**Who it is for**
- A rental firm lends compact six-axis industrial robot arms to workshops for assembly, testing and light handling.
- Crews change often. Arms get driven into their limits, unplugged, stored and moved.

**What it must do**
- Carry 10 kg, with its centre up to 80 mm in front of the tool face and 50 mm off its axis.
- Reach 1,150 mm from the base axis to the wrist centre.
- Turn at least 150°/s on the three main axes and 300°/s on the wrist axes.
- Travel at least: base ±150°, shoulder 200° in all, elbow 220° in all, wrist bend ±100°.
- Repeat within ±0.1 mm.

**Limits**
- Mass up to 70 kg.
- Base with its connector, unplugged: up to 300 mm wide and 420 mm deep.
- The last 350 mm before the wrist centre must pass a 160 mm square machine opening.
- No cable or hose outside between base and forearm.
- Indoors, with dust and light splashes.

**Hard use**
- No axis may drop when power fails.
- A full-speed run into an end stop may cost only small, cheap parts.
- Position is kept through six months unplugged.
- The depot changes any motor with hand tools.

**Must fit**
- Floor plate: four M12 on a 210 mm square, two 8 mm dowels 216 mm apart.
- Tools: ISO 9409-1-31.5-4-M5.
- The firm's six-drive cabinet: 220 V three-phase, 24 V brakes, size 16B connector.
- Two 6 bar air lines and ten tool signals, available on the forearm.

**Business**
- 300 a year, at a middle price.
- The maker is an aluminium founder and machinist. It can't pay for permanent metal moulds, and assembly is by hand.

# The design

J1 to J6 are the axes from base to tool. "Right" is −y and "left" is +y.

**1. What the load asks of each joint**

I estimate the moving links at 21.3 kg for the upper arm with its drives, 5.7 for the elbow, 5.1 for the forearm and 2.5 for the wrist with its flange. With the arm straight out:

- J2: 9.81 × (10 × 1.275 + 2.5 × 1.10 + 5.1 × 0.85 + 5.7 × 0.58 + 21.3 × 0.25) ≈ 280 N m.
- J3: 9.81 × (10 × 0.71 + 2.5 × 0.54 + 5.1 × 0.29) ≈ 97 N m.
- J5: 98 N × 0.182 m, plus the wrist's own weight, ≈ 19 N m.

Strain wave reducers suit ±0.1 mm because their teeth have practically no backlash. Each brings its own crossed roller bearing.

| Axis | Motor | Overall ratio | Rated / peak, N m | Reducer's average / peak limit |
|---|---|---|---|---|
| J1 | 750 W | 100 | 178 / 395 | 369 / 675 |
| J2 | 1,000 W | 120 | 305 / 650 | 586 / 802 |
| J3 | 400 W | 121 | 114 / 204 | 140 / 204 |
| J4 | 200 W | 68 | 33 / 73 | 44 / 73 |
| J5 | 100 W | 94 | 20 / 56 | 34 / 57 |
| J6 | 100 W | 50 | 11 / 30 | 34 / 44 |

J3 and J4 have no spare peak, so the cabinet's current limits guard their reducers. With the arm straight out, J3 reaches its peak before J2 does and so limits the acceleration.

**2. A hollow left side for the harness**

An outside loop is ruled out, so the harness needs a way through J1 to J5. A one-sided shoulder would put it through the J2 reducer, where the motor shaft sits. I fork the shoulder and the elbow instead. The right cheek holds the reducer. The left holds a ball bearing on a hollow stub, with a 90 mm bore at J2 and 40 mm at J3.

At J1 and J4 the reducers themselves are hollow, and acetal tubes keep the harness off their spinning shafts. The harness takes a slack turn round J3 for its 250° of travel. Rubber bushes beyond J2 to J5 grip the leads that are plugged there, so the plugs don't take the twist.

**3. Motors: beside the axis or on it**

- **J1:** a motor on the axis would fill the harness bore. It hangs 72 mm behind, on a belt. Its 130 mm body ends 20 mm above the floor.
- **J2:** the 136 mm motor fits inside the 170 mm wide hub and drives directly.
- **J3:** motor and reducer in line would reach 49 + 41 + 132 = 222 mm from the centre plane. With the motor 217 mm down the arm on a belt, the cover ends at 136 mm.
- **J4:** the motor lies 75 mm below the roll axis, leaving the bore free.
- **J5:** the 101 mm motor lies across the forearm and drives by belt. This keeps the forearm 141 mm wide.
- **J6:** the motor sits in the wrist body and drives directly.

**4. A base that resists tipping**

J2's 650 N m peak reaches the J1 bearing. The moving weight, 50 mm in front, adds 44.6 × 9.81 × 0.05 = 22 N m. The size 40 bearing is rated for 849 N m, so about 175 N m remains for other forces of acceleration. It stands on a 12 mm deck, with a thicker ring round its seat.

**5. Stops that spend themselves**

- **J2:** honeycomb buffers of 25 × 13 mm fold at 55 MPa, or 18 kN. Over 10.5 mm they take 190 J.
- **J3:** 11 × 9.5 mm gives 5.7 kN, and 75 J over 13 mm.
- **J1:** a 31 × 12 mm steel post bends at about 31 × 12²/4 × 355 / 28 = 14 kN. Its foot is let into the box roof, whose walls take the sideways force; the screws only hold it against tilting.

The stops have a price further out. At J1, 14 kN at 0.136 m is 1.9 kN m, which slows roughly 28 kg m² at 68 rad/s². The payload then pulls with 10 × 1.33 × 68 = 0.9 kN, 0.58 m from the J4 bearing. That is 0.5 kN m against a rating of 187 N m. The J6 bearing, 0.105 m from the payload, gets 95 N m against 64. J2's buffers, 18 kN at 0.109 m, brake the arm about as hard, and can take the J3 and J5 reducers over their peaks as well. Their 2 kN m also reaches the J1 bearing, against its 849 N m. Softer stops would need more angle and cost travel, but the brief leaves 20° at each end of J1 and 30° each at J2 and J3. The stops of J1 to J3 must be softened over that angle, with top speeds nearer 150°/s if the reducers' ratings still ask for it. The cabinet's drives must be set to trip at contact, which the firm has yet to confirm, because J2's motor and load could otherwise push with 650 + 280 = 930 N m, and a stop that spares the J1 bearing would give way to that. Until the stops are softened this need stays missed, and J1 and J3 to J6 must be inspected after such a hit. J4, J5 and J6 have no hard stops and rely on the cabinet's software limits. J4 and J5 must get crush stops too, which costs them some travel; no lead of the arm crosses J6.

**6. Castings for 300 arms**

The links are closed, curved shells with bosses inside. Milling them from solid would waste most of the metal, and permanent moulds are excluded. I use sand-cast A356: 15 castings from 13 patterns, with 1° draft and mostly 2.5 mm stock on machined faces. Most walls lie between 6 mm, in the base, and 3.5 mm, in the long covers.

At the shoulder and the elbow the left cheek is a separate casting, so the link can go in sideways. Its dowel holes are reamed together with its partner's, with a mandrel through both seats. This returns the seats to within 0.02 mm of one axis, but the castings stay numbered pairs.

I expect small shrink cavities in the turret's dome, the foot of the upper arm's cheek and the forearm covers. That they stay out of the machined seats and the loaded sections isn't shown: feeders or chills against them must be worked out, and the first castings X-rayed, before release.

**7. Supply, and position without power**

One size 16B connector, two air inlets and the encoder board sit in the rear box. Each motor has a spring-applied brake. The 1.2 Ah cell supplies 0.2 mA: 6,000 hours, or 250 days. The harness parts at plugs under the elbow cover and again under the left forearm cover.

**Making**

- Castings: cast, heat treated, milled, painted with seats masked.
- Motor plates, hatch and gauge bar: milled 6061-T6. Pulleys and motor adapters: turned 6061-T6, anodised.
- Hollow stubs: turned 7075-T6. Cable tubes: turned acetal.
- J2's stop blocks: milled C45. J1's post: milled S355. Tool flange: turned C45, blackened.
- Brackets and saddles: laser-cut sheet, bent where needed.
- Gaskets and bushes: cut from NBR sheet.
- Bought: motors, reducers, belts, bearings, seals, buffers, connectors and fittings.

**Assembly**

1. Screw the J1 tube and reducer to the turret and lower it onto the base. Fit pulley, belt and motor from below.
2. Fit the J2 reducer, upper arm, motor with adapter, stub and bearing, then the paired cheek.
3. Fit the elbow, the J4 drive, the J3 stub and cheek, then the J3 motor and belt.
4. Bolt on the neck, then the forearm through four holes that are plugged afterwards.
5. Fit the wrist, the J5 and J6 drives and the tool flange.
6. Thread the harness as the joints close. Clamp it, tension the belts by sliding the motor plates, fit the covers and calibrate.

**Check against the brief**

- **Payload:** within rated torque on my estimated weights; J2 280 of 305 N m, J3 97 of 114, J5 19 of 20. Not yet shown for lasting loads: the motors sit in closed castings, so their heat has to be worked out and the links weighed. If that uses up the margin, J2, J3 or J5 needs a larger motor.
- **Reach:** met; 50 + 565 + √(535² + 38²) = 1,151 mm.
- **Speed:** met; slowest main axis 190°/s, slowest wrist axis 380°/s. J5 then runs its motor at 5,940 of 6,000 rpm. The main axes may be slowed for the softer stops, to 150°/s at the least.
- **Travel:** met; ±170°, 230°, 250° and ±120° as drawn. The new stops may take this down to the brief's angles, but no further.
- **Repeatability:** to be tested.
- **Mass:** my budget was 55 kg. The links add up to about 63 kg, over the budget but under 70. To be weighed with the new stops, pins and rear box.
- **Base:** met; 260 × 366 mm with the connector's levers, as drawn. The larger rear box may add at most 54 mm of depth.
- **Opening:** met for the bare arm; 141 × 136 mm with the air fittings. With the tool's tubes and signal plug connected, it is to be tested.
- **No outside cables; air and signals on the forearm:** met. Harness life is to be tested.
- **Dust and splashes:** gaskets are fitted, and lip seals at J1, J3 and J4; to be tested. J2, J5 and J6 have no lip seal in the model, so their reducers must come with seals or get them.
- **Power failure:** met; J2's brake holds 3.8 × 120 = 456 N m, 1.6 times its load. J5's holds 30 N m, also 1.6 times.
- **End stops:** missed at full speed, reach and payload, because the reducers of J1 and J3 to J6 can be overloaded. J4 to J6 have no end stops, so an overrun there can damage the harness or the wrist. The castings in an overrun are to be tested.
- **Six months unplugged:** met with a fresh cell; 250 days in all.
- **Motor changes:** missed at J1, where the arm must first be hoisted off its floor plate; the other motors come out with hand tools. The rear box and its opening must grow until J1's motor comes out backwards, and the harness clamp on the far side of its plate must move within reach; the walls that hold J1's post then have to be worked out again. For J2 the harness is first drawn back out of the upper arm, and the left cheek and stub come off. J2's and J3's motors take their brakes out with them, and the arm can fall on the mechanic: both joints need locking pins that hold the arm with its full payload, 280 N m at J2 and 97 at J3. Their size and their place in the castings have still to be worked out. Before J4's or J5's motor is taken out, the tool must come off, or it can drop too.
- **Floor plate and tool flange:** met; four M12 on a 210 mm square and two 8 mm dowels 216 mm apart, and four M5 on a 31.5 mm circle.
- **Cabinet:** voltages and connector size met, with 220 V motors and 24 V brakes on one 16B connector. That the arm runs on it isn't shown until the firm gives the cabinet's pin layout and the connector is wired to it.
- **Price:** not costed; the drives, castings and hand assembly must be priced first.

I have yet to draw the stops, the locking pins, the larger rear box and the harness clamp's new place into the model below, and I won't release it until they are all in.

design.py (build123d, millimetres) builds the pieces and their assembly, and ends with product, the parts list, where each made piece names the folder of its shop programs. Its other words: bodies: what moves as one, the first standing still; joins: how the copies of a body hold; joints: a tree, each at 0 in the pose drawn; couples: gears, screws, belts and cables; cables: drawn only; order: each copy with the way it comes from, and how far; show: about six seconds of the product at work; stands: false if it is held, hung or bolted down; mounted: what a wall, door or bench holds; yearly: how many are made in a year; spec: the ratings, loads, sizes and flows of such a product; drives: what moves each axis; tools: tool points with their payload; tolerances: datums, sizes and fits that matter, by piece. Part 1 of 5:

FILE: design.py
"""Six-axis industrial arm, 10 kg payload, 1,150 mm reach."""

import math
from bisect import bisect
from functools import cache
from itertools import accumulate
from typing import NamedTuple

from build123d import *


# ---------------------------------------------------------------- axes
# The arm reaches toward +x. Its right side (-y) carries the drives, its left side (+y) the harness.
SEAM = 245  # height of the J1 seam
J2 = (50, 475)  # shoulder axis, in front of J1 and above the floor
UPPER = 565  # shoulder to elbow
OFFSET = 38  # elbow axis to the J4 line
FORE = 535  # elbow to wrist centre, along the J4 line
HAND = 95  # wrist centre to the tool face
LEAN = 21
J3, J4, CENTRE = (0, UPPER), (0, OFFSET), (0, 0)
TRAVEL = {"J1": (-170, 170), "J2": (-95, 135), "J3": (-195, 55), "J4": (-180, 180), "J5": (-120, 120), "J6": (-360, 360)}  # J2 from upright
OVERRUN = 0.5  # degrees from a software limit of J2 or J3 to the buffer of its hard stop
FLOOR = Location()  # the frames that the links' pieces are drawn in
ARM = Location((J2[0], 0, J2[1]), (0, -LEAN, 0))
ELBOW = ARM * Pos(0, 0, UPPER)
WRIST = ELBOW * Pos(FORE, 0, OFFSET)

# ---------------------------------------------------------------- shop sizes
STOCK = 2.5  # left on cast faces that are machined
RAW = 5  # no cast face stands further than this over its machined one
DRAFT = math.tan(math.radians(1))
LEAD = 0.5  # lead-in chamfer of seats and spigots
BREAK = 0.4  # the outer cut edges of links and long covers are chamfered this much on the mill; the smaller castings, plates and blocks are tumbled. Neither is drawn
PLAY = 0.04  # comes off a spigot that goes into an H7 seat
WIDE_PLAY = 0.1  # the same, where no bearing depends on it
MARK, MARK_L, MARK_DEPTH = 4, 6, 1.2  # a zero mark is a groove across a joint's seam
MARK_PAD = (12, 10, 1.5)  # the marks of J1 and J4 lie in raised pads: width, length, height
GRIP, PIN_GRIP, SEAL_GRIP = 0.02, 0.03, 0.3  # interference of bearings on their stubs, of a hardened pin in aluminium, and of lip seals in their seats
GAP = 1.5  # running gap between a cheek and the link that it carries
FOOT_GAP = 0.5  # the seam under a screwed-on cheek
GASKET, SQUEEZED = 1, 0.8  # free and fitted; the torque of a cover's screws sets the squeeze
PITCH = {3: 0.5, 4: 0.7, 5: 0.8, 6: 1, 8: 1.25, 10: 1, 12: 1.5, 16: 1.5}  # fine from M10 up
CLEARANCE = {3: 3.4, 4: 4.5, 5: 5.5, 6: 6.6, 8: 9, 12: 13.5}
HEAD = {3: 5.5, 4: 7, 5: 8.5, 6: 10, 8: 13}  # ISO 4762; a head is as high as its thread is thick
COUNTERBORE = {3: 6.2, 4: 8, 5: 9.5, 6: 11, 8: 15}
CAPTIVE_WASHER = {3: (7, 0.5), 4: (9, 0.8), 6: (12, 1.6)}  # ISO 10673, normal series: outside, thickness


# ---------------------------------------------------------------- sketches and features
UNIT = {"X": Vector(1, 0, 0), "Y": Vector(0, 1, 0), "Z": Vector(0, 0, 1)}


def level(axis, at):
    """The sketch plane square to an axis. Its coordinates are (y, z) on X, (x, z) on Y and (x, y) on Z."""
    return {"X": Plane.YZ.offset(at), "Y": Plane.XZ.offset(-at), "Z": Plane.XY.offset(at)}[axis]


def point(axis, p, at):
    return level(axis, at).from_local_coords(p)


def sign(way):
    return 1 if way[0] == "+" else -1


def mount(way, p, at):
    """Places a piece whose own z runs the given way ("+Y", "-X", ...) through the point p of a sketch plane."""
    return Location(Plane(point(way[1], p, at), level(way[1], 0).x_dir, UNIT[way[1]] * sign(way)))


def polar(radius, angle, centre=CENTRE):
    return centre[0] + radius * math.cos(math.radians(angle)), centre[1] + radius * math.sin(math.radians(angle))


def bolt_circle(d, count, centre=CENTRE, start=None):
    start = 180 / count if start is None else start
    return [polar(d / 2, start + 360 * k / count, centre) for k in range(count)]


def grid(us, vs):
    return [(u, v) for u in us for v in vs]


def both(size, middle=0):
    return middle - size, middle + size


def frame(u0, u1, v0, v1, r):
    """A rectangle with round corners, as an outline."""
    return [(u0 + r, v0 + r, r), (u1 - r, v0 + r, r), (u1 - r, v1 - r, r), (u0 + r, v1 - r, r)]


def around(centre, size, r, more=0):
    return frame(*both(size[0] / 2 + more, centre[0]), *both(size[1] / 2 + more, centre[1]), r)


def tangents(outline, inset=0):
    """An outline is a string drawn anticlockwise round circles (u, v, r); r < 0 is a hollow, r = 0 a corner. Gives each circle with the angles at which the string meets and leaves it."""
    circles = [(u, v, r - inset) for u, v, r in outline]
    normals = [math.degrees(math.atan2(b[1] - a[1], b[0] - a[0]) - math.acos((a[2] - b[2]) / math.dist(a[:2], b[:2]))) for a, b in zip(circles, circles[1:] + circles[:1])]
    return [(c, normals[k - 1], normals[k]) for k, c in enumerate(circles)]


def wrap(outline, inset=0):
    """The sketch of an outline, drawn in by inset."""
    with BuildSketch() as sketch:
        if len(outline) == 1:
            with Locations(outline[0][:2]):
                Circle(outline[0][2] - inset)
        else:
            bends = tangents(outline, inset)
            with BuildLine():
                for ((u, v, r), meets, leaves), ((u1, v1, r1), _, _) in zip(bends, bends[1:] + bends[:1]):
                    sweep = (leaves - meets) % 360 if r > 0 else -((meets - leaves) % 360)
                    if r:
                        ThreePointArc(*(polar(r, meets + sweep * k / 2, (u, v)) for k in range(3)))
                    Line(polar(r, leaves, (u, v)), polar(r1, leaves, (u1, v1)))
            make_face()
    return sketch.sketch


def pad(axis, outline, a, b, inset=0, mode=Mode.ADD):
    """Extrudes an outline from a to b along an axis."""
    extrude(level(axis, min(a, b)) * wrap(outline, inset), abs(b - a), dir=UNIT[axis], mode=mode)


def rods(axis, points, d, a, b, mode=Mode.ADD):
    """Round bosses or holes from a to b along an axis."""
    with Locations(*(mount("+" + axis, p, (a + b) / 2) for p in points)):
        Cylinder(d / 2, abs(b - a), mode=mode)


def tiers(axis, outline, steps, mode=Mode.ADD):
    """Lofts an outline through steps (place along the axis, inset), with straight flanks between them."""
    loft([level(axis, at) * wrap(outline, inset).face() for at, inset in steps], ruled=True, mode=mode)


def drafted(*places):
    """Steps for a wall that leans in from the parting plane at 0."""
    return [(at, abs(at) * DRAFT) for at in places]


def turned(profile):
    """A body of revolution about z, from corners (radius, z) or (radius, z, rounding)."""
    with BuildPart() as body:
        with BuildSketch(Plane.XZ) as half:
            with BuildLine():
                Polyline([p[:2] for p in profile], close=True)
            make_face()
            for r, z, *rounding in profile:
                if rounding:
                    fillet(half.vertices().sort_by_distance((r, z, 0))[0], rounding[0])
        revolve(axis=Axis.Z)
    return body.part


def spin(axis, centre, profile, mode=Mode.ADD):
    """Revolves a profile (radius, place along the axis)."""
    add(mount("+" + axis, centre, 0) * turned(profile), mode=mode)


def half_section(width, low, high, mid, n_low, n_high):
    """One side of a section, from its top over its widest place to its bottom. n: 2 an ellipse, 5 nearly square; full sections lean in from the parting plane."""
    fine = []
    for k in range(801):
        turn = math.pi * k / 800
        reach, n = (high - mid, n_high) if k <= 400 else (low - mid, n_low)
        u = width * abs(math.sin(turn)) ** (2 / n) if 0 < k < 800 else 0
        fine.append(Vector(u, mid + (reach - math.copysign(u * DRAFT * min(n - 2, 1), reach)) * abs(math.cos(turn)) ** (2 / n)))
    points = []
    for quarter in (fine[:401], fine[400:]):
        run = [0, *accumulate((b - a).length for a, b in zip(quarter, quarter[1:]))]
        for s in (run[-1] * k / 8 for k in range(8)):
            i = bisect(run, s) - 1
            points.append(quarter[i] + (quarter[i + 1] - quarter[i]) * ((s - run[i]) / (run[i + 1] - run[i])))
    points.append(fine[-1])
    ways = [Vector(1, -DRAFT * min(n_high - 2, 1)) * (points[1] - points[0]).length, Vector(-1, -DRAFT * min(n_low - 2, 1)) * (points[-1] - points[-2]).length]
    return Edge.make_spline(points, ways, parameters=list(range(17)), scale=False)


def even(rows, step):
    """Rows at even steps, on curves that pass through the given ones and never overshoot them."""
    steps = [math.hypot(b[0] - a[0], max(abs(v - u) for u, v in zip(a[1:4], b[1:4]))) for a, b in zip(rows, rows[1:])]
    rates = [[(v - u) / h for u, v in zip(a, b)] for a, b, h in zip(rows, rows[1:], steps)]
    slopes = [rates[0], *([2 * p * q / (p + q) if p * q > 0 else 0 for p, q in zip(a, b)] for a, b in zip(rates, rates[1:])), rates[-1]]
    out, count = [], round(sum(steps) / step) + 1
    for i in range(count):
        s, k = i * sum(steps) / (count - 1), 0
        while k < len(steps) - 1 and s > steps[k]:
            s, k = s - steps[k], k + 1
        t, h = s / steps[k], steps[k]
        out.append([(1 + 2 * t) * (1 - t) ** 2 * a + t * (1 - t) ** 2 * h * p + t * t * (3 - 2 * t) * b + t * t * (t - 1) * h * q for a, b, p, q in zip(rows[k], rows[k + 1], slopes[k], slopes[k + 1])])
    return out


def hull(axis, rows, wall=0, step=25):
    """A smooth solid along X or Z through rows (place, half width in y, low, high, widest at, n low, n high); with wall, the room inside it."""
    rows, wires = even(rows, step), []
    for k, (at, *sizes) in enumerate(rows):
        before, after = rows[max(k - 1, 0)], rows[min(k + 1, len(rows) - 1)]
        for i, inward in enumerate((-1, 1, -1)):
            sizes[i] += inward * wall * math.hypot(1, (after[i + 1] - before[i + 1]) / (after[0] - before[0]))
        side = half_section(*sizes)
        plane = Plane.YZ.offset(at) if axis == "X" else Plane((0, 0, at), (0, -1, 0), (0, 0, 1))
        wires.append(plane * Wire([side, side.rotate(Axis.Y, 180)]))
    return Solid.make_loft(wires)


def cones(axis, points, d, a, b, mode=Mode.ADD):
    """Drafted bosses that are d across at a and grow toward b."""
    with Locations(*(mount(("+" if b > a else "-") + axis, p, (a + b) / 2) for p in points)):
        Cone(d / 2, d / 2 + 2 * DRAFT * abs(b - a), abs(b - a), mode=mode)


def keep(axis, a, b):
    """Trims the body to what lies between two planes."""
    pad(axis, frame(-900, 900, -900, 900, 0), a, b, mode=Mode.INTERSECT)


def draft_ends(axis, a, b, reach):
    """Trims a casting to stock on two machined ends, with draft from the parting at y = 0 out to `reach`."""
    ends = (a - STOCK - reach * DRAFT, b + STOCK + reach * DRAFT)
    tiers("Y", frame(*ends, -900, 900, 9) if axis == "X" else frame(-900, 900, *ends, 9), drafted(-200, 0, 200), Mode.INTERSECT)


def seen(place, points, axis):
    """Points of a placed piece's own xy plane, in the sketch coordinates of an axis."""
    return [tuple(level(axis, 0).to_local_coords((place * Pos(*p)).position))[:2] for p in points]


class Cut(NamedTuple):
    """A machined feature. The tool comes from the side `way` and cuts from `top` down to `floor`.
    face, pocket: `where` is an outline. bore, spigot, drill, flat (a counterbore), ream, tap, groove, ring (for an O-ring), backface (seats behind a wall, cut through its bore): it is a list of centres."""

    kind: str
    way: str
    where: list
    top: float
    floor: float
    d: float = 0
    lead: float = 0  # chamfer at the top of a bore or spigot
    outer: float = 0  # how far round a spigot the face is cleared; the diameter on which a groove runs
    arc: tuple = ()  # a groove's angles

    def below(self, depth):
        return self.floor - sign(self.way) * depth

    @property
    def pilot(self):
        """Diameter and floor of the hole that is drilled for a tap or reamer."""
        return (round(self.d - PITCH[self.d], 2), self.below(1.5 * PITCH[self.d] + 0.3)) if self.kind == "tap" else (round(self.d - 0.2, 1), self.below(0.6))


def bore(way, centre, d, top, floor, lead=LEAD):
    return Cut("bore", way, [centre], top, floor, d, lead)


def through(way, points, d, top, end):
    return Cut("drill", way, points, top, end - sign(way) * 0.5, d)


def tapped(way, points, size, top, end):
    """A thread through a wall that ends at `end`."""
    return Cut("tap", way, points, top, end - sign(way) * (2 * PITCH[size] + 0.1), size)


def notch(way, centre, radius, angle, face, length=MARK_L):
    """A zero mark in a rim, cut along the rim's axis from its face."""
    return Cut("pocket", way, [(*polar(radius - MARK_DEPTH + MARK * out, angle, centre), MARK / 2) for out in (0.5, 1.5)], face + sign(way), face - sign(way) * length)


def scribe(way, a, b, skin):
    """A zero mark from a to b, cut square to the skin."""
    return Cut("pocket", way, [(*a, MARK / 2), (*b, MARK / 2)], skin + sign(way), skin - sign(way) * MARK_DEPTH)


def mark_pad(axis, side, seam, way, radius, middle=0):
    """A pad on the left (1) or right (-1) of a drum about X or Z. It runs the given way (1, -1) from a seam, where it has stock."""
    along, across = sorted((seam - way * 2, seam + way * MARK_PAD[1])), both(MARK_PAD[0] / 2, middle)
    tiers("Y", frame(*along, *across, 1.5) if axis == "X" else frame(*across, *along, 1.5), [(side * (radius - 3), -0.15), (side * (radius + MARK_PAD[2]), 0)])


def machine(cuts):
    """Takes the machined features out of the body."""
    for cut in cuts:
        axis, up, r = cut.way[1], sign(cut.way), cut.d / 2
        if cut.kind in ("face", "pocket"):
            pad(axis, cut.where, cut.floor, cut.top, mode=Mode.SUBTRACT)
        elif cut.kind == "backface":
            for p in cut.where:
                pad(axis, [(*CENTRE, r), (*p, r)], cut.floor, cut.top, mode=Mode.SUBTRACT)
        elif cut.kind == "groove":
            with BuildSketch(level(axis, cut.floor)) as track:
                SlotArc(Edge.make_three_point_arc(*(polar(cut.outer / 2, a, cut.where[0]) for a in (cut.arc[0], sum(cut.arc) / 2, cut.arc[1]))), cut.d)
            extrude(track.sketch, abs(cut.top - cut.floor), dir=UNIT[axis] * up, mode=Mode.SUBTRACT)
        else:
            top, depth = abs(cut.top - cut.floor), 0
            if cut.kind == "ring":
                profile = [(cut.outer / 2 - r, 0), (cut.outer / 2 + r, 0), (cut.outer / 2 + r, top), (cut.outer / 2 - r, top)]
            elif cut.kind == "spigot":
                profile = [(r, 0), (cut.outer / 2, 0), (cut.outer / 2, top + 1), (r - cut.lead - 1, top + 1), (r, top - cut.lead)]
            elif cut.kind in ("tap", "ream"):
                d, depth = cut.pilot[0], abs(cut.pilot[1] - cut.floor)
                profile = [(0, -depth), (d / 2, -depth), (d / 2, 0), (r, 0), (r, top + 0.1), (0, top + 0.1)]
            elif cut.lead:
                profile = [(0, 0), (r, 0), (r, top - cut.lead), (r + cut.lead + 0.1, top + 0.1), (0, top + 0.1)]
            else:
                profile = [(0, 0), (r, 0), (r, top), (0, top)]
            tool = turned(profile)
            with Locations(*(mount(cut.way, p, cut.floor) for p in cut.where)):
                add(tool, mode=Mode.SUBTRACT)


class Screws(NamedTuple):
    """A set of ISO 4762 screws. The heads look the given way and bear at `seat`; the threaded piece begins at `face`."""

    way: str
    points: list
    size: int
    length: int
    seat: float
    face: float

    @property
    def back(self):
        return ("-" if self.way[0] == "+" else "+") + self.way[1]

    def clear(self, from_behind=False):
        d = CLEARANCE[self.size]
        return through(self.back, self.points, d, self.face, self.seat) if from_behind else through(self.way, self.points, d, self.seat, self.face)

    def sunk(self, top, d=0):
        return Cut("flat", self.way, self.points, top, self.seat, d or COUNTERBORE[self.size])

    def blind(self):
        return Cut("tap", self.way, self.points, self.face, self.seat - sign(self.way) * (self.length + 1.6 * PITCH[self.size]), self.size)

    def through(self, end, from_behind=False):
        return tapped(self.back, self.points, self.size, end, self.face) if from_behind else tapped(self.way, self.points, self.size, self.face, end)

    def places(self):
        return [mount(self.way, p, self.seat) for p in self.points]

    def mirrored(self):
        return self._replace(way=self.back, seat=-self.seat, face=-self.face)


class Round(NamedTuple):
    """A turned shape: its outside and its bore as corners (radius, z), both with z rising from 0, and its square grooves (radius of the mouth, of the bottom, from, to)."""

    outside: list
    inside: list
    grooves: tuple = ()

    def body(self):
        with BuildPart() as part:
            add(turned(self.outside + self.inside[::-1]))
            for mouth, bottom, a, b in self.grooves:
                add(turned([(mouth, a), (bottom, a), (bottom, b), (mouth, b)]), mode=Mode.SUBTRACT)
        return part.part


def casting(outside, core, cuts):
    """A casting is its outside, less its core, and then machined."""
    with BuildPart() as part:
        add(outside)
        add(core, mode=Mode.SUBTRACT)
        machine(cuts)
    return part.part


def gasket(cover, axis, at, way):
    """Sheet rubber, cut to the face on which a cover seats; `way` points into the cover."""
    seat = max((f for f in cover.faces().filter_by(Plane(origin=(0, 0, 0), z_dir=UNIT[axis])) if abs(f.center().dot(UNIT[axis]) - at) < 0.01), key=lambda f: f.area)
    with BuildPart() as sheet:
        extrude(mount(way + axis, CENTRE, at).inverse() * seat, GASKET, dir=(0, 0, 1))
    return sheet.part


# ---------------------------------------------------------------- bought drives
class Motor(NamedTuple):
    """An AC servo motor. z = 0 is its flange, the shaft points to +z, key and terminal block to +x."""

    watts: int
    frame: int
    pilot: int
    circle: int
    screw: int
    flange: int
    shaft: int
    reach: int
    key: tuple  # width, height above the shaft; DIN 6885
    stator: int
    brake: int
    encoder: int
    holds: float  # brake torque, N m
    grams: int

    @property
    def holes(self):
        return bolt_circle(self.circle, 4)

    @property
    def length(self):
        return self.stator + self.brake + self.encoder

    @property
    def centre(self):
        """The thread in the shaft's end and its depth; DIN 332-2."""
        return {19: (6, 16), 14: (5, 12.5), 8: (3, 9)}[self.shaft]

    def shaft_screw(self, web, length):
        """Draws a wave generator's web against the shaft's end."""
        return Screws("+Z", [CENTRE], self.centre[0], length, self.reach + web, self.reach)

    @property
    def block(self):
        """How far the terminal block stands from the axis."""
        return self.frame / 2 + 7


M1000 = Motor(1000, 80, 70, 90, 5, 8, 19, 35, (6, 2.5), 86, 30, 20, 3.8, 3200)
M750 = Motor(750, 80, 70, 90, 5, 8, 19, 35, (6, 2.5), 80, 30, 20, 3.2, 2900)
M400 = Motor(400, 60, 50, 70, 4, 7, 14, 30, (5, 2), 82, 30, 20, 1.5, 1700)
M200 = Motor(200, 60, 50, 70, 4, 7, 14, 30, (5, 2), 66, 30, 20, 1.5, 1300)
M100 = Motor(100, 40, 30, 46, 3, 5, 8, 25, (3, 1.2), 55, 28, 18, 0.32, 600)
ROTOR = 0.28  # rotor radius, as a part of the frame size


def motor_body(m, a, b):
    """A length of the square body, its corners relieved for the driver."""
    with BuildSketch(Plane.XY.offset(a)) as section:
        Rectangle(m.frame, m.frame)
        Circle(m.circle / 2 + 2, mode=Mode.INTERSECT)
        with Locations(*m.holes):
            Circle(HEAD[m.screw] / 2 + 1, mode=Mode.SUBTRACT)
    extrude(section.sketch, b - a)


@cache
def make_stator(m):
    with BuildPart() as stator:
        pad("Z", frame(*both(m.frame / 2), *both(m.frame / 2), m.frame / 8), -m.flange, 0)
        motor_body(m, -m.stator, -m.flange)
        rods("Z", [CENTRE], m.pilot - PLAY, 0, 3)
        rods("Z", m.holes, CLEARANCE[m.screw], -m.flange, 0, Mode.SUBTRACT)
        rods("Z", [CENTRE], 2 * ROTOR * m.frame + 1, 7.9 - m.stator, -m.flange - 3.9, Mode.SUBTRACT)
        rods("Z", [CENTRE], m.shaft + 0.06, -m.stator, 3, Mode.SUBTRACT)
    return stator.part


@cache
def make_rotor(m):
    with BuildPart() as rotor:
        rods("Z", [CENTRE], m.shaft - 0.01, 6 - m.length, m.reach)
        rods("Z", [CENTRE], 2 * ROTOR * m.frame, 8 - m.stator, -m.flange - 4)  # magnets
        pad("Z", frame(0, m.shaft / 2 + m.key[1], *both(m.key[0] / 2 - 0.01), 0), 7, m.reach - 1)
        rods("Z", [CENTRE], m.centre[0], m.reach - m.centre[1], m.reach, Mode.SUBTRACT)
    return rotor.part


@cache
def make_brake(m):
    with BuildPart() as brake:
        motor_body(m, -m.stator - m.brake, -m.stator)
        rods("Z", [CENTRE], m.shaft + 0.4, -m.stator - m.brake, -m.stator, Mode.SUBTRACT)
    return brake.part


@cache
def make_encoder(m):
    with BuildPart() as encoder:
        spin("Z", CENTRE, [(0, -m.length), (m.frame / 4 + 6, -m.length, 2), (m.frame / 4 + 6, m.encoder - m.length), (0, m.encoder - m.length)])
        pad("Z", frame(m.frame / 5, m.block, *both(m.frame / 5), 2), -m.length, m.encoder - m.length - 2)  # keyed sockets for power and encoder
        rods("Z", [CENTRE], m.shaft + 0.4, 5 - m.length, m.encoder - m.length, Mode.SUBTRACT)
    return encoder.part


class Reducer(NamedTuple):
    """A strain wave unit with its crossed roller bearing. z = 0 is the face with the inner screws; the outer ring lies from `nose` to `length`."""

    size: int
    ratio: int
    outer: int
    inner: int
    nose: int
    length: int
    outer_holes: tuple  # count, thread, circle
    inner_holes: tuple
    bore: int
    shaft: tuple  # the input shaft: diameter, from, to
    input_holes: tuple  # M3 in its pulley end: count, circle, z
    grams: int
    kind: str
    limits: tuple  # N m: highest average torque, repeated peak, tilting moment

    @property
    def gear(self):
        return self.size * 1.27

    def circle(self, holes, centre=CENTRE):
        return bolt_circle(holes[2], holes[0], centre)


R40_HOLLOW = Reducer(40, 80, 170, 140, 18, 46, (12, 6, 158), (16, 6, 122), 42, (55, -21, 46.5), (6, 47.5, -21), 5400, "high-torque hollow hat", (369, 675, 849))
R40 = Reducer(40, 120, 170, 140, 18, 46, (12, 6, 158), (16, 6, 122), M1000.shaft, (40, 0, 29), (), 5100, "high-torque hat", (586, 802, 849))
R25 = Reducer(25, 100, 115, 90, 15, 41, (12, 4, 102), (16, 4, 77), 29, (42, 0, 55.5), (6, 35.5, 55.5), 2100, "high-torque hollow hat", (140, 204, 258))
R20 = Reducer(20, 50, 95, 72, 14, 36, (12, 3, 84), (16, 3, 62), 21, (32, 0, 51.5), (6, 26.5, 51.5), 1380, "high-torque hollow hat", (44, 73, 187))
R20_CUP = Reducer(20, 100, 80, 44, 19, 26.5, (12, 3, 72), (8, 4, 27), 0, (17, 7.5, 29.5), (4, 11.5, 29.5), 700, "input-shaft short cup", (34, 57, 91))
R17_CUP = Reducer(17, 50, 79, 54, 3, 16, (8, 3, 66), (8, 3, 48), M100.shaft, (16, 13, 33), (), 680, "high-torque long cup", (34, 44, 64))
CUP_BODY = 64  # the short cup unit's pilot in front of its flange
# Its input shaft takes the belt's pull on two ball bearings, one in the back wall and one in the output flange, whose shoulders locate it both ways: sizes, z
CUP_BEARINGS = {"input": ((17, 26, 5), 20.5), "pilot": ((10, 19, 5), 7.5)}
HAND_BODY, HAND_END, HAND_PILOT, HAND_HOLES = 58, 34, 36, grid(both(7), both(23))  # the long cup unit's body behind its flange, and its motor side
HAND_KEY_HOLE = 8  # in its output, for the key of the shaft screw
SUNK = 3.2  # an M3 head's counterbore
CAMS = {R20_CUP: (17.5, 24), R17_CUP: (24.5, 30.5)}  # a cup's teeth: from, to
WEBS = {R40: (23, 29), R17_CUP: (13, 16)}  # across the bore of a wave generator that sits on its motor's shaft: from, to


def raceway(g, play):
    """The crossed rollers' vee between the inner and the outer ring."""
    mid, vee, r = (g.nose + g.length - 4) / 2, g.size / 10, g.inner / 2 + play
    return [(r, mid - vee), (r + vee, mid), (r, mid + vee)]


@cache
def make_circular_spline(g):
    """Hat type: the rigid ring, with the bearing's inner ring. It is open where the wave generator comes in on its motor."""
    r, s, teeth = g.inner / 2 - PLAY / 2, g.shaft[0] / 2 + 0.05, 3 + 0.4 * g.size
    mouth = [(g.gear, 0)] if g in WEBS else [(g.gear, 3), (s, 3), (s, 0)]
    with BuildPart() as spline:
        add(turned([(r - LEAD, 0), (r, LEAD), *raceway(g, -PLAY / 2), (r, g.length - 4.1), (g.gear + 1.5, g.length - 4.1), (g.gear + 1.5, teeth), (g.gear, teeth), *mouth]))
        rods("Z", g.circle(g.inner_holes), g.inner_holes[1], 0, 3 * g.inner_holes[1], Mode.SUBTRACT)
    return spline.part


@cache
def make_flexspline(g):
    """Hat type: the flexible hat, with the bearing's outer ring."""
    r, s, brim = g.outer / 2 - PLAY / 2, g.shaft[0] / 2 + 0.05, g.length - 4
    with BuildPart() as hat:
        add(turned([(g.inner / 2 + 0.05, g.nose), (r, g.nose), (r, g.length - LEAD), (r - LEAD, g.length), (s, g.length), (s, brim), (g.gear - 1.2, brim), (g.gear - 1.2, 3.5),
                    (g.gear - 0.1, 3.5), (g.gear - 0.1, brim), (g.inner / 2 + 0.05, brim), *raceway(g, 0.05)[::-1]]))
        rods("Z", g.circle(g.outer_holes), CLEARANCE[g.outer_holes[1]], g.nose, g.length, Mode.SUBTRACT)
    return hat.part


@cache
def make_wave_generator(g):
    d, a, b = g.shaft
    with BuildPart() as wave:
        rods("Z", [CENTRE], d - PLAY, a, b)
        rods("Z", [CENTRE], 2 * g.gear - 2.6, *CAMS.get(g, (4, 3 + 0.4 * g.size)))
        if g.bore:
            rods("Z", [CENTRE], g.bore, a, b, Mode.SUBTRACT)
        if g in WEBS:
            m = M1000 if g is R40 else M100
            pad("Z", frame(0, g.bore / 2 + m.key[1] + 0.2, *both(m.key[0] / 2), 0), a, b, mode=Mode.SUBTRACT)
            rods("Z", [CENTRE], d - PLAY, *WEBS[g])
            rods("Z", [CENTRE], CLEARANCE[m.centre[0]], *WEBS[g], Mode.SUBTRACT)
            if g is R40:
                rods("Z", bolt_circle(66, 4), 8, a, b, Mode.SUBTRACT)  # grease passes the cam
        else:
            count, circle, end = g.input_holes
            rods("Z", bolt_circle(circle, count), 3, end - 9, end + 9, Mode.SUBTRACT)
    return wave.part


def make_short_cup_generator(g=R20_CUP):
    """The input shaft with its two bearing seats; the cam's ring reaches over the boss of the input bearing."""
    (rear, rear_z), (pilot, pilot_z) = CUP_BEARINGS.values()
    (a, b), cam, (count, circle, end) = CAMS[g], g.gear - 1.3, g.input_holes
    shoulder, web = pilot_z + pilot[2], rear_z - 0.5
    with BuildPart() as wave:
        add(turned([(0, pilot_z), (pilot[0] / 2, pilot_z), (pilot[0] / 2, shoulder), (6, shoulder), (6, web - 5), (cam - 4, web - 5), (cam, a), (cam, b), (rear[1] / 2 + 2.5, b), (rear[1] / 2 + 2.5, web),
                    (9.75, web), (9.75, rear_z), (rear[0] / 2, rear_z), (rear[0] / 2, rear_z + rear[2]), (rear[0] / 2 - PLAY / 2, g.length), (rear[0] / 2 - PLAY / 2, end), (0, end)]))
        rods("Z", bolt_circle(circle, count), 3, end - 9, end, Mode.SUBTRACT)
    return wave.part


def make_short_cup_housing(g=R20_CUP):
    """The rigid ring with its flange and the bearing's outer ring; a boss in its back wall holds the input bearing."""
    r, inner, back = CUP_BODY / 2 - PLAY / 2, g.inner / 2 + 0.05, CAMS[g][1] + 0.5
    (_, seat, width), z = CUP_BEARINGS["input"]
    boss = [(seat / 2 - 1.5, g.length), (seat / 2 - 1.5, z + width), (seat / 2, z + width), (seat / 2, z), (seat / 2 + 2, z), (seat / 2 + 2, back)]
    with BuildPart() as housing:
        add(turned([(inner, 2), (r - LEAD, 2), (r, 2 + LEAD), (r, g.nose), (g.outer / 2, g.nose), (g.outer / 2, g.length), *boss, (g.gear, back), (g.gear, 11), (inner, 11), (inner, 9), (inner + 2.5, 6.5), (inner, 4)]))
        rods("Z", g.circle(g.outer_holes), CLEARANCE[3], g.nose, g.length, Mode.SUBTRACT)
        rods("Z", g.circle(g.outer_holes), COUNTERBORE[3], g.length - SUNK, g.length, Mode.SUBTRACT)
    return housing.part


def cup(g, bottom):
    """The wall of a flexible cup."""
    return [(g.gear - 0.1, bottom), (g.gear - 0.1, CAMS[g][1] + 0.3), (g.gear - 1.2, CAMS[g][1] + 0.3), (g.gear - 1.2, bottom + 1)]


def make_short_cup(g=R20_CUP):
    """The flexible cup on the output flange, which holds the pilot bearing."""
    r, ((_, seat, width), z) = g.inner / 2 - PLAY / 2, CUP_BEARINGS["pilot"]
    with BuildPart() as output:
        add(turned([(0, 0), (r, 0), (r, 4), (r + 2.5, 6.5), (r, 9), (r, 11.5), *cup(g, 11.5), (seat / 2, z + width), (seat / 2, z), (seat / 2 - 1.5, z), (seat / 2 - 1.5, z - 0.5), (0, z - 0.5)]))
        rods("Z", g.circle(g.inner_holes), g.inner_holes[1], 0, 3 * g.inner_holes[1], Mode.SUBTRACT)
    return output.part


def make_long_cup_housing(g=R17_CUP):
    """The rigid ring with its flange and the bearing's outer ring; the motor's adapter is screwed to its back."""
    r, inner, back = HAND_BODY / 2 - PLAY / 2, g.inner / 2 + 0.05, CAMS[g][1] + 0.5
    with BuildPart() as housing:
        add(turned([(inner, g.nose), (g.outer / 2, g.nose), (g.outer / 2, g.length), (r, g.length), (r, HAND_END - LEAD), (r - LEAD, HAND_END), (HAND_PILOT / 2, HAND_END), (HAND_PILOT / 2, back),
                    (g.gear, back), (g.gear, 10.5), (inner, 10.5), *raceway(g, 0.05)[::-1]]))
        rods("Z", HAND_HOLES, 3, HAND_END - 8, HAND_END, Mode.SUBTRACT)
        rods("Z", g.circle(g.outer_holes), CLEARANCE[3], g.nose, g.length, Mode.SUBTRACT)
        rods("Z", g.circle(g.outer_holes), COUNTERBORE[3], g.nose, g.nose + SUNK, Mode.SUBTRACT)
    return housing.part


def make_long_cup(g=R17_CUP):
    """The flexible cup on the output flange."""
    r, hole = g.inner / 2 - PLAY / 2, HAND_KEY_HOLE / 2
    with BuildPart() as output:
        add(turned([(hole, 0), (r - LEAD, 0), (r, LEAD), *raceway(g, -PLAY / 2), (r, 10), *cup(g, 10), (hole, 11)]))
        rods("Z", g.circle(g.inner_holes), g.inner_holes[1], 0, 3 * g.inner_holes[1], Mode.SUBTRACT)
    return output.part


# ---------------------------------------------------------------- belt stages
class Tooth(NamedTuple):
    """An HTD pulley's groove, and its belt."""

    depth: float
    root: float  # radius of the groove's bottom
    flank: int  # degrees
    tip: float  # radius at its mouth
    pitch_line: float  # over the tips
    back: float  # the belt's thickness


TOOTH = {5: Tooth(2.16, 1.6, 6, 0.48, 0.57, 1.6), 3: Tooth(1.28, 1, 9, 0.28, 0.38, 1.2)}  # the 3M groove's bottom is 0.1 rounder than the standard's
TOPPING = 0.2  # the mill takes this off the turned blank with the grooves
RIM, HUB_L, REGISTER = 1.5, 7.5, 2  # a pulley's flange, its hub, and the recess that centres it on an input shaft
SLIDE = 2  # a motor plate slides this far each way to tension its belt


class Stage(NamedTuple):
    """A toothed belt from a motor to a reducer's input shaft."""

    motor: Motor
    reducer: Reducer
    way: str  # the motor's shaft points this way
    centre: tuple  # the joint's axis
    angle: float  # the motor lies in this direction from it
    face: float  # the motor's flange
    pitch: int
    teeth: tuple  # motor, reducer
    length: int
    width: float  # of the teeth
    near: float  # from the motor's flange to the teeth
    hub_first: bool  # the motor pulley's hub lies toward the motor
    plate: float  # the motor plate's thickness
    slots: list  # in the plate, whose x points to the reducer

    def tip(self, k):
        return round(self.teeth[k] * self.pitch / math.tau - TOOTH[self.pitch].pitch_line, 2)

    def groove(self, k, angle=0):
        """One groove as an outline: the rounding of a tip, the hollow, and the next tip's rounding."""
        t = TOOTH[self.pitch]
        bottom, crest = self.tip(k) - t.depth + t.root, self.tip(k) - t.tip
        half = t.flank + math.degrees(math.asin((t.root + t.tip - bottom * math.sin(math.radians(t.flank))) / crest))
        return [(*polar(crest, angle - half), t.tip), (*polar(bottom, angle), -t.root), (*polar(crest, angle + half), t.tip)]

    def toothed(self, k):
        return [circle for tooth in range(self.teeth[k]) for circle in self.groove(k, 360 * tooth / self.teeth[k])]

    @property
    def span(self):
        free, step = self.length - sum(self.teeth) * self.pitch / 2, (self.teeth[1] - self.teeth[0]) * self.pitch / math.pi
        return round((free + math.sqrt(free**2 - 2 * step**2)) / 4, 1)

    @property
    def ratio(self):
        return self.teeth[1] / self.teeth[0]

    @property
    def at(self):
        """The motor's place: its x points to the reducer."""
        axis, spot = self.way[1], polar(self.span, self.angle, self.centre)
        return Location(Plane(point(axis, spot, self.face), point(axis, self.centre, 0) - point(axis, spot, 0), UNIT[axis] * sign(self.way)))

    @property
    def pulley_at(self):
        return Pos(0, 0, self.near + self.width) * Rot(180, 0, 0) if self.hub_first else Pos(0, 0, self.near)

    @property
    def hub(self):
        return {19: 34, 14: 27, 8: 17}[self.motor.shaft]

    @property
    def set_screw(self):
        return (3, 4) if self.motor.shaft < 10 else (4, 6)

    @property
    def set_screw_z(self):
        return self.width + RIM + HUB_L / 2

    def motor_screws(self):
        return Screws("-Z", self.motor.holes, self.motor.screw, {5: 16, 4: 14, 3: 10}[self.motor.screw], -self.motor.flange, 0)

    def slot_points(self):
        return seen(self.at, self.slots, self.way[1])


def cut_teeth(stage, k, a, b):
    with BuildSketch(Plane.XY.offset(a)) as grooves:
        Circle(stage.tip(k) + 1)
        add(wrap(stage.toothed(k)), mode=Mode.SUBTRACT)
    extrude(grooves.sketch, b - a, mode=Mode.SUBTRACT)


def motor_pulley_blank(stage):
    tip, w, r, hub = stage.tip(0) + TOPPING, stage.width, stage.motor.shaft / 2, stage.hub / 2
    top = w + RIM + HUB_L
    return Round([(tip - LEAD, 0), (tip, LEAD), (tip, w), (tip + 2.3, w), (tip + 2.3, w + RIM), (hub, w + RIM), (hub, top - LEAD), (hub - LEAD, top)], [(r + 0.3, 0), (r, 0.3), (r, top - 0.3), (r + 0.3, top)])


def motor_pulley_cuts(stage):
    return [tapped("+Y", [(0, stage.set_screw_z)], stage.set_screw[0], stage.hub / 2, stage.motor.shaft / 2 - 0.5)]


def motor_pulley(stage):
    """Teeth, one flange and a hub with key and set screw."""
    m = stage.motor
    with BuildPart() as pulley:
        add(motor_pulley_blank(stage).body())
        cut_teeth(stage, 0, 0, stage.width)
        pad("Z", frame(0, m.shaft / 2 + m.key[1] + 0.2, *both(m.key[0] / 2), 0), 0, stage.width + RIM + HUB_L, mode=Mode.SUBTRACT)
        machine(motor_pulley_cuts(stage))
    return pulley.part


def input_flange_first(stage):
    """The two pulleys of a stage have their flanges on opposite sides, and so guide the belt."""
    return stage.reducer is R40_HOLLOW


def input_pulley_height(stage):
    return stage.width + (REGISTER if input_flange_first(stage) else RIM)


def input_pulley_seat(stage):
    return input_pulley_height(stage) - (SUNK if stage.reducer is R20_CUP else 0)  # the wrist has no room for proud heads


def input_pulley_blank(stage):
    g, tip, top, seat = stage.reducer, stage.tip(1) + TOPPING, input_pulley_height(stage), input_pulley_seat(stage)
    r, hole = g.shaft[0] / 2, g.bore / 2 or 3
    if input_flange_first(stage):
        outside = [(tip + 2.3, 0), (tip + 2.3, REGISTER), (tip, REGISTER), (tip, top - LEAD), (tip - LEAD, top)]
    else:
        outside = [(tip - LEAD, 0), (tip, LEAD), (tip, stage.width), (tip + 2.3, stage.width), (tip + 2.3, top)]
    sunk = [(g.input_holes[1] / 2 + 3.25, seat), (g.input_holes[1] / 2 + 3.25, top)] if seat < top else []
    return Round(outside, [(r + 0.3, 0), (r, 0.3), (r, REGISTER), (hole, REGISTER), (hole, seat), *sunk])


def input_pulley_screws(stage):
    count, circle, _ = stage.reducer.input_holes
    seat = input_pulley_seat(stage)
    return Screws("+Z", bolt_circle(circle, count), 3, 10 if seat < 8 else 16 if seat < 13 else 20, seat, REGISTER)


def input_pulley(stage):
    """Teeth and one flange; a recess centres it on the input shaft, to whose end it is screwed."""
    first = REGISTER * input_flange_first(stage)
    with BuildPart() as pulley:
        add(input_pulley_blank(stage).body())
        cut_teeth(stage, 1, first, first + stage.width)
        machine([input_pulley_screws(stage).clear()])
    return pulley.part


def belt_width(stage):
    return {14: 12, 10: 9, 7.5: 6}[stage.width]


def make_belt(stage):
    """In the motor's frame. Its teeth are left out"""
    line, a = [(0, 0, stage.tip(0)), (stage.span, 0, stage.tip(1))], stage.near + (stage.width - belt_width(stage)) / 2
    with BuildPart() as belt:
        pad("Z", line, a, a + belt_width(stage), -TOOTH[stage.pitch].back)
        pad("Z", line, a, a + belt_width(stage), mode=Mode.SUBTRACT)
    return belt.part


def motor_plate_cuts(stage, size):
    slots = [Cut("pocket", "+Z", [(x - SLIDE, y, CLEARANCE[size] / 2), (x + SLIDE, y, CLEARANCE[size] / 2)], stage.plate, -0.5) for x, y in stage.slots]
    return [bore("-Z", CENTRE, stage.motor.pilot, 0, stage.plate + 0.5), stage.motor_screws().through(stage.plate), *(c._replace(way="-Z", top=0, floor=stage.plate + 0.5) for c in slots)]


def plate(outline, thickness, cuts):
    with BuildPart() as part:
        pad("Z", outline, 0, thickness)
        machine(cuts)
    return part.part


def turning(shape, cuts):
    with BuildPart() as part:
        add(shape.body())
        machine(cuts)
    return part.part


# ---------------------------------------------------------------- standard parts
@cache
def make_screw(size, length):
    """ISO 4762."""
    with BuildPart() as screw:
        head, tip = HEAD[size] / 2, 0.12 * size
        add(turned([(0, -length), (size / 2 - tip, -length), (size / 2, tip - length), (size / 2, 0), (head, 0), (head, 0.9 * size), (0.9 * head, size), (0, size)]))
        hexagon(0.8 * size, 0.45 * size, size, Mode.SUBTRACT)
    return screw.part


@cache
def make_washer_screw(size, length):
    """ISO 10644: an ISO 4762 screw with a captive plain washer, which bridges a slot"""
    outside, thickness = CAPTIVE_WASHER[size]
    with BuildPart() as screw:
        add(Pos(0, 0, thickness) * make_screw(size, length))
        rods("Z", [CENTRE], outside, 0, thickness)
    return screw.part


def hexagon(across, a, b, mode=Mode.ADD):
    with BuildSketch(Plane.XY.offset(a)) as flats:
        RegularPolygon(across / 2, 6, major_radius=False)
    extrude(flats.sketch, b - a, mode=mode)


@cache
def make_set_screw(size, length):
    """ISO 4026, and the flush plug of that form."""
    with BuildPart() as screw:
        add(turned([(0, -length), (0.38 * size, -length), (size / 2, 0.12 * size - length), (size / 2, 0), (0, 0)]))
        hexagon(size / 2, -0.45 * length, 0, Mode.SUBTRACT)
    return screw.part


DOWEL, DOWEL_L, CHEEK_DOWEL_L = 5, 12, 20


@cache
def make_dowel(d=DOWEL, length=DOWEL_L):
    """ISO 2338 and ISO 8734."""
    return turned([(0, 0), (0.4 * d, 0), (d / 2, 0.1 * d), (d / 2, length - 0.1 * d), (0.4 * d, length), (0, length)])


def dowel_holes(way, points, face):
    return Cut("ream", way, points, face, face - sign(way) * (DOWEL_L / 2 + 0.5), DOWEL)


def cheek_dowel_holes(points, split):
    """The cheek is screwed to its link with a ground mandrel in the reducer's seat and the bearing's,
    and both are drilled and reamed at once; they are numbered as a pair, parted, washed and painted. The dowels then bring the two seats back within 0.02 of one axis."""
    reach = CHEEK_DOWEL_L / 2 + 2.5
    return Cut("ream", "+Y", points, split + reach, split - reach, DOWEL)


@cache
def make_bearing_ring(sizes, outer):
    """One ring of a sealed ball bearing (bore, outside, width), with half of the ball track."""
    d, big, width = sizes
    mid, ball = (d + big) / 4 + (0.03 if outer else -0.03), (big - d) / 8
    track = [(mid, 0), (mid, width / 2 - ball), (mid + ball, width / 2), (mid, width / 2 + ball), (mid, width)]
    r = big / 2 - 0.01 if outer else d / 2
    return turned([(r, width), (r, 0), *track])


def cup_bearing(name, outer):
    sizes, z = CUP_BEARINGS[name]
    return Pos(0, 0, z) * make_bearing_ring(sizes, outer)


def make_o_ring(bore, cord):
    with BuildPart() as ring:
        Torus((bore + cord) / 2, cord / 2)
    return ring.part


@cache
def make_nut(size, across, height):
    """ISO 4032 and ISO 4035."""
    with BuildPart() as nut:
        hexagon(across, 0, height)
        rods("Z", [CENTRE], size, 0, height, Mode.SUBTRACT)
    return nut.part


def sleeve(bore, outside, length):
    return turned([(bore / 2, 0), (outside / 2, 0), (outside / 2, length), (bore / 2, length)])


def make_seal(shaft, seat, width):
    """A radial lip seal, which the seal maker moulds to order in these narrow sizes; its lip is drawn 0.2 into the shaft."""
    r, big = shaft / 2, (seat + SEAL_GRIP) / 2
    return turned([(r - 0.2, 0.2 * width), (r + 1.5, 0), (r + 2.5, 0.2 * width), (r + 2.5, 0.7 * width), (big - 2, 0.7 * width), (big - 2, 0), (big, 0), (big, width), (r + 1, width), (r + 1, 0.5 * width)])


@cache
def make_fitting(size, length, head, height, bore=0, socket=0):
    """A screwed plug or fitting: thread toward -z, round head above z = 0."""
    with BuildPart() as fitting:
        add(turned([(0, -length), (size / 2, -length), (size / 2, 0), (head / 2, 0), (head / 2, height, 1), (0, height)]))
        if socket:
            hexagon(socket, 1, height, Mode.SUBTRACT)
        if bore:
            rods("Z", [CENTRE], bore, -length, height, Mode.SUBTRACT)
    return fitting.part


PLUG = (8, 7, 15, 4.5)  # thread, its length, head, its height
AIR = (10, 7, 13, 16)
OUTLET = (16, 9, 20, 10)
VENT = (12, 9, 20, 10)


CRUSH = 55  # MPa: the buffers of J2 and J3 are aluminium honeycomb, which folds at this steady stress and doesn't push sideways; they are renewed after an overrun


@cache
def make_buffer(size, corner=1):
    with BuildPart() as buffer:
        pad("Z", frame(*both(size[0] / 2), *both(size[1] / 2), corner), 0, size[2])
    return buffer.part


@cache
def make_standoff(size, across, length, male, female):
    with BuildPart() as standoff:
        hexagon(across, 0, length)
        rods("Z", [CENTRE], size, -male, 0)
        rods("Z", [CENTRE], size, length - female, length, Mode.SUBTRACT)
    return standoff.part


# ---------------------------------------------------------------- harness saddles, bushes and plugs
class Saddle(NamedTuple):
    """A strap of sheet steel over the harness, which runs along its y."""

    span: float
    height: float
    width: float
    holes: float

    def screws(self, way, centre, at, across=0):
        points = [polar(self.holes / 2, across + turn, centre) for turn in (0, 180)]
        return Screws(way, points, 4, 8, at + sign(way) * SHEET, at)


SHEET, BEND, FOOT_END = 1.5, 1.5, 6
BIG_SADDLE, SMALL_SADDLE = Saddle(27, 26, 14, 44), Saddle(28, 14, 12, 45)
SLEEVES = {"Trunk sleeve": 17, "Arm sleeve": 13, "Elbow sleeve": 11}  # bores; the bundles in them are 18, 14.2 and 12.2 across, and the saddle closes each bore 1 mm more
SLEEVE_SQUEEZE = 1


@cache
def saddle(s):
    half, end = s.span / 2, s.holes / 2 + FOOT_END
    with BuildPart() as strap:
        with BuildSketch(Plane.XZ) as section:
            with BuildLine():
                Polyline((0, s.height), (half, s.height), (half, 0), (end, 0), (end, SHEET), (half + SHEET, SHEET), (half + SHEET, s.height + SHEET), (0, s.height + SHEET), close=True)
            make_face()
            for corner, radius in (((half, s.height), BEND), ((half, 0), BEND + SHEET), ((half + SHEET, SHEET), BEND), ((half + SHEET, s.height + SHEET), BEND + SHEET)):
                fillet(section.vertices().sort_by_distance((*corner, 0))[0], radius)
            mirror(about=Plane.YZ)
        extrude(amount=s.width / 2, both=True)
        rods("Z", grid(both(s.holes / 2), [0]), CLEARANCE[4], 0, SHEET, Mode.SUBTRACT)
    return strap.part


def make_harness_saddle():
    return saddle(BIG_SADDLE)


def make_wrist_saddle():
    return saddle(SMALL_SADDLE)


def sleeve_sizes(name):
    return SLEEVES[name], BIG_SADDLE.height + SLEEVE_SQUEEZE, BIG_SADDLE.width


def saddle_sleeve(name):
    """The rubber sleeve that a saddle squeezes onto the harness, in the saddle's frame. Its slit is left out"""
    return mount("+Y", (0, BIG_SADDLE.height / 2), -BIG_SADDLE.width / 2) * sleeve(*sleeve_sizes(name))


BUSH_T, BUSH_SLIT, BUSH_SHOULDER, BUSH_LIP = 10, 1, 1.5, 2


def slit_rubber(outline, *holes):
    """Each hole (centre, diameter, way) is slit to the rim, along +x or -x."""
    with BuildPart() as block:
        pad("Z", outline, 0, BUSH_T)
        for (x, y), hole, way in holes:
            rods("Z", [(x, y)], hole, 0, BUSH_T, Mode.SUBTRACT)
            pad("Z", frame(*sorted((x, way * 100)), *both(BUSH_SLIT / 2, y), 0), 0, BUSH_T, mode=Mode.SUBTRACT)
    return block.part


def bush(bore, *holes):
    """A rubber disc that is squeezed between two shoulders of a bore. Its holes are smaller than their leads: it grips them on the far side of a joint, so that they flex in their slack loop and not at their plugs."""
    return slit_rubber([(*CENTRE, bore / 2 + BUSH_SHOULDER + SLEEVE_SQUEEZE / 2)], *holes)


# The harness parts at latched plugs, with two rows of crimp contacts at 3 mm pitch, which are clipped into their housings once a lead is threaded. z = 0 is the bracket's face on the plug's side
POLES = {"Power": 6, "Encoder": 8, "Signal": 12}  # three phases, earth and the brake's pair; six cores and the screen; the tool's twelve
MATE_H, SOCKET_Z, PLUG_END, MATE_BARB = 8.3, (-11, 6), 14, 0.5


def mate_size(kind):
    return 1.5 * POLES[kind] + 0.9, MATE_H

def mate_window(kind, centre):
    return around(centre, (mate_size(kind)[0] + 4, MATE_H + 0.3), 0.3)


@cache
def make_socket(kind):
    """It is pushed through its window up to its ribs, and its two ears spring out behind the sheet."""
    side, (back, mouth) = mate_size(kind)[0] / 2, SOCKET_Z
    ear = [(side, back), (side + 1.9, back), (side + 1.9, 0.05), (side + 2 + MATE_BARB, 0.05), (side + 1.7, 2.5), (side + 1, 2.5), (side + 1, back + 2), (side, back + 2)]
    with BuildPart() as socket:
        pad("Z", around(CENTRE, mate_size(kind), 0.5), back, mouth)
        pad("Z", frame(*both(side - 1), *both(MATE_H / 2 + 1.2), 0), -SHEET - 1.5, -SHEET)
        for way in (1, -1):
            pad("Y", [(way * x, z, 0) for x, z in ear[::way]], *both(2.5))
        pad("Z", around(CENTRE, mate_size(kind), 0.5, -1), 0, mouth, mode=Mode.SUBTRACT)
        pad("Z", frame(*both(2), 0, MATE_H, 0), 1.5, 4, mode=Mode.SUBTRACT)
    return socket.part


@cache
def make_plug(kind):
    """Its latch hooks into the socket's roof."""
    top, mouth = MATE_H / 2, SOCKET_Z[1]
    latch = [(top - MATE_BARB, 3.95), (top + 0.3, 2), (top + 1.3, 2), (top + 1.3, PLUG_END), (top, PLUG_END), (top, PLUG_END - 2), (top + 0.3, PLUG_END - 2), (top + 0.3, 3.95)]
    with BuildPart() as plug:
        pad("Z", around(CENTRE, mate_size(kind), 0.5), mouth, PLUG_END)
        pad("Z", around(CENTRE, mate_size(kind), 0.5, -1.05), 0.2, mouth)
        pad("X", [(*p, 0) for p in latch], *both(1.8))
    return plug.part


class Angle(NamedTuple):
    """A bracket of sheet steel. Its upright lies on z = 0 and carries the sockets; its foot lies on y = 0, runs toward +z and carries a saddle."""

    half: float
    top: list  # the upright's outline above the bend, on the +x side
    foot: float
    saddle: Saddle
    saddle_z: float
    sockets: list  # kind, centre
    holes: list = []  # diameter, centres

    @property
    def outline(self):
        side = [(self.half, SHEET + BEND, 0), *self.top]
        return side + [(-u, v, r) for u, v, r in side[::-1]]

    @property
    def foot_holes(self):
        return grid(both(self.saddle.holes / 2), [self.saddle_z])


def angle_bracket(a):
    flat = SHEET + BEND
    with BuildPart() as bracket:
        pad("Z", a.outline, 0, SHEET)
        pad("Y", [(-a.half, flat, 0), (a.half, flat, 0), (a.half - 3, a.foot - 3, 3), (3 - a.half, a.foot - 3, 3)], 0, SHEET)
        with BuildPart():
            rods("X", [(flat, flat)], 2 * flat, *both(a.half))
            rods("X", [(flat, flat)], 2 * BEND, *both(a.half), Mode.SUBTRACT)
            pad("X", frame(0, flat, 0, flat, 0), *both(a.half), mode=Mode.INTERSECT)
        rods("Y", a.foot_holes, CLEARANCE[4], 0, SHEET, Mode.SUBTRACT)
        for kind, centre in a.sockets:
            pad("Z", mate_window(kind, centre), 0, SHEET, mode=Mode.SUBTRACT)
        for d, centres in a.holes:
            rods("Z", centres, d, 0, SHEET, Mode.SUBTRACT)
    return bracket.part


# ---------------------------------------------------------------- base and J1
WALL = 6
FOOT, FOOT_T, FOOT_BOLTS, FOOT_CORNER = 128, 20, 105, 26  # half the side, thickness, half the pitch of the four M12, radius about them
FOOT_PAD, PAD_HOLES = (-54, 50, 130), 40  # locating face on each side: from, to, y
DRUM = (118, 127)  # radius at the foot and at the seam
RIM_Z, SKIRT_Z = SEAM - 0.5, SEAM + 0.5
BOX_BACK, BOX_Y, BOX_Z = -184, 70, (6, 226)
J1_FACE = SKIRT_Z + 4 - R40_HOLLOW.length  # the reducer stands on the deck here
DECK, DECK_SEAT = (192, 204), J1_FACE - 12  # it carries the whole arm's tilting moment
J1_SEAL, WEAR_SLEEVE, SLEEVE_GRIP = (220, 240, 10), (215, 220, 18), 0.09  # the lip runs on a hardened sleeve on the turret's spigot
RIM_R = J1_SEAL[1] / 2 - 6  # inside the seal's seat as cast: the ring is thick enough to stay open to its risers
J1_STAGE = Stage(M750, R40_HOLLOW, "+Z", CENTRE, 180, 150, 5, (32, 40), 325, 14, 18.5, True, 8, grid([-18], both(48)) + grid([17], both(58)))
J1_PULLEY_AT = mount("-Z", CENTRE, J1_FACE + R40_HOLLOW.shaft[1] + REGISTER)
BOTTOM, BOTTOM_Z, BOTTOM_LAP, BOTTOM_T = frame(-121, 101, -93, 93, 45), 9, 13, 3
PANEL, PANEL_X, PANEL_LAP, PANEL_T = frame(-56, 56, 30, 200, 14), BOX_BACK + 3, 13, 4
CONNECTOR_Z, CONNECTOR_HOLES, CONNECTOR_CUTOUT = 104, (103, 32), (82, 35)  # size 16B bulkhead housing, EN 175301-801
CONNECTOR_W, CONNECTOR_FLANGE, CONNECTOR_BACK = 43, 5, 19
AIR_INLETS = grid(both(22), [174])
HATCH_AT, HATCH_SIZE, HATCH_Y, HATCH_T, HATCH_WINDOW = (-136, 97), (66, 92), 74, 5, (52, 64)
VENT_AT, VENT_Y = (-158, 32), BOX_Y + 1
STOP_X, STOP_Z, STOP_STEP, STOP_W, J1_BUFFER = (-164, -133), (BOX_Z[1], 250, 266), -147, 12, (14, 12, 4)  # the post: its root, step and top
STOP_FOOT, STOP_FLOOR, STOP_BOSS, STOP_ROOT = frame(*STOP_X, *both(32), 6), BOX_Z[1] - 14, BOX_Z[1] - 29, 5  # its foot is let into the box's roof
FEED_RIB = 22  # side of the square rib that feeds the stop's boss from the box's left wall as it freezes

J1_SPLINE = Screws("-Z", R40_HOLLOW.circle(R40_HOLLOW.inner_holes), 6, 25, DECK_SEAT, J1_FACE)
J1_RING = Screws("-Z", R40_HOLLOW.circle(R40_HOLLOW.outer_holes), 6, 40, J1_FACE + R40_HOLLOW.nose, J1_FACE + R40_HOLLOW.length)
J1_PLATE = Screws("-Z", J1_STAGE.slot_points(), 6, 20, J1_STAGE.face, J1_STAGE.face + J1_STAGE.plate)
J1_STOP = Screws("+Z", grid([sum(STOP_X) / 2], both(22)), 8, 20, STOP_Z[0] - 8.2, STOP_FLOOR)
EARTH_Z, LUG_L, LUG_T = 168, 14, 1  # the earth wire has a boss of its own
EARTH = Screws("-Z", [(62, 62)], 5, 10, EARTH_Z - LUG_T - 0.5, EARTH_Z)
BOTTOM_SCREWS = Screws("-Z", grid((-114.5, 94.5), both(36)) + grid((-62, -10, 42), both(86.5)), 4, 10, BOTTOM_Z - SQUEEZED - BOTTOM_T, BOTTOM_Z)
PANEL_SCREWS = Screws("-X", grid(both(49.5), (46, 115, 184)) + grid([0], (36.5, 193.5)), 4, 10, PANEL_X - SQUEEZED - PANEL_T, PANEL_X)
CONNECTOR_SCREWS = Screws("-X", grid(both(CONNECTOR_HOLES[1] / 2), both(CONNECTOR_HOLES[0] / 2, CONNECTOR_Z)), 4, 10, PANEL_SCREWS.seat - CONNECTOR_FLANGE, PANEL_SCREWS.seat)
HATCH_SCREWS = Screws("+Y", grid(both(26, HATCH_AT[0]), both(39.5, HATCH_AT[1])), 3, 8, HATCH_Y + SQUEEZED + 2.5, HATCH_Y)


def beside(y, z, length):
    """The room for an end mill that cuts a seat on the box's left with its side."""
    return frame(y, y + 22, *both(length / 2 + 14, z), 10.5)


@cache
def base_outside():
    with BuildPart() as base:
        tiers("Y", frame(BOX_BACK, -60, *BOX_Z, 12), drafted(-BOX_Y, 0, BOX_Y))
        fillet([e for e in base.edges() if abs(abs(e.center().Y) - BOX_Y) < 0.01], 8)
        with BuildPart():
            tiers("Y", frame(-FOOT - 2, FOOT + 2, -2 * STOCK, FOOT_T + 2, 4), drafted(-FOOT, 0, FOOT))
            pad("Z", frame(*both(FOOT_BOLTS + FOOT_CORNER), *both(FOOT_BOLTS + FOOT_CORNER), FOOT_CORNER), -FOOT_T, 2 * FOOT_T, mode=Mode.INTERSECT)
        spin("Z", CENTRE, [(0, 10), (DRUM[0] + 8, 10), (DRUM[0] + 8, FOOT_T - 1), (DRUM[0], FOOT_T - 1, 7), (DRUM[1], RIM_Z), (DRUM[1], RIM_Z + RAW), (0, RIM_Z + RAW)])
        draft_ends("Z", -20, RIM_Z, DRUM[1])
        for side in (-1, 1):
            tiers("Y", frame(*FOOT_PAD[:2], -STOCK, FOOT_T - 0.6, 1), [(side * (FOOT - 1), 0), (side * (FOOT_PAD[2] + STOCK), 0.2)])
        tiers("Y", around(HATCH_AT, HATCH_SIZE, 5), [(BOX_Y - 6, -0.3), (HATCH_Y + STOCK, 0)])
        cones("Y", [VENT_AT], 21, VENT_Y + STOCK, BOX_Y - 1)
        mark_pad("Z", 1, RIM_Z, -1, DRUM[1])
    return base.part


@cache
def base_core():
    """The room under the deck and in the box, and the trough above the deck."""
    inner = DRUM[0] - WALL
    with BuildPart() as core:
        spin("Z", CENTRE, [(0, BOTTOM_Z + 8), (inner, BOTTOM_Z + 8, 6), (inner + 7, DECK[0], 6), (82, DECK[0], 15), (72, DECK_SEAT - STOCK), (52, DECK_SEAT - STOCK), (52, J1_FACE + 3), (76, J1_FACE + 3),
                           (84, DECK[1], 15), (inner + 7.5, DECK[1], 6), (inner + 8, SEAM - 22), (RIM_R, SEAM - 16), (RIM_R, SEAM + 5), (0, SEAM + 5)])
        with BuildPart() as box:
            pad("Y", frame(BOX_BACK + 11, -80, BOX_Z[0] + 8, BOX_Z[1] - 7, 6), -BOX_Y + WALL, BOX_Y - WALL)
            rods("Z", [CENTRE], 2 * DRUM[1], DECK[0], SEAM, Mode.SUBTRACT)
            pad("Z", BOTTOM, 0, BOTTOM_Z + 8, -3, Mode.SUBTRACT)
            pad("Z", frame(BOX_BACK, -110, *both(38), 0), STOP_BOSS, SEAM, mode=Mode.SUBTRACT)
            pad("Y", frame(BOX_BACK, BOX_BACK + FEED_RIB, BOX_Z[1] - FEED_RIB, SEAM, 4), 0, BOX_Y, mode=Mode.SUBTRACT)
            rods("Y", [VENT_AT], 22, VENT_Y - 10, BOX_Y, Mode.SUBTRACT)
        cones("Z", J1_PLATE.points, 15, J1_PLATE.face - STOCK, DECK[0] + 2, Mode.SUBTRACT)
        cones("Z", EARTH.points, 13, EARTH_Z - STOCK, DECK[0] + 2, Mode.SUBTRACT)
        cones("Z", BOTTOM_SCREWS.points, 11, BOTTOM_Z + 12, BOTTOM_Z + 4, Mode.SUBTRACT)
        cones("X", PANEL_SCREWS.points, 11, PANEL_X + 12, PANEL_X + 4, Mode.SUBTRACT)
        pad("Z", BOTTOM, -8, BOTTOM_Z + 10, BOTTOM_LAP)
        pad("X", PANEL, BOX_BACK - 3, BOX_BACK + 14, PANEL_LAP)
        pad("Y", around(HATCH_AT, HATCH_WINDOW, 4), BOX_Y - 12, HATCH_Y + 5)
    return core.part
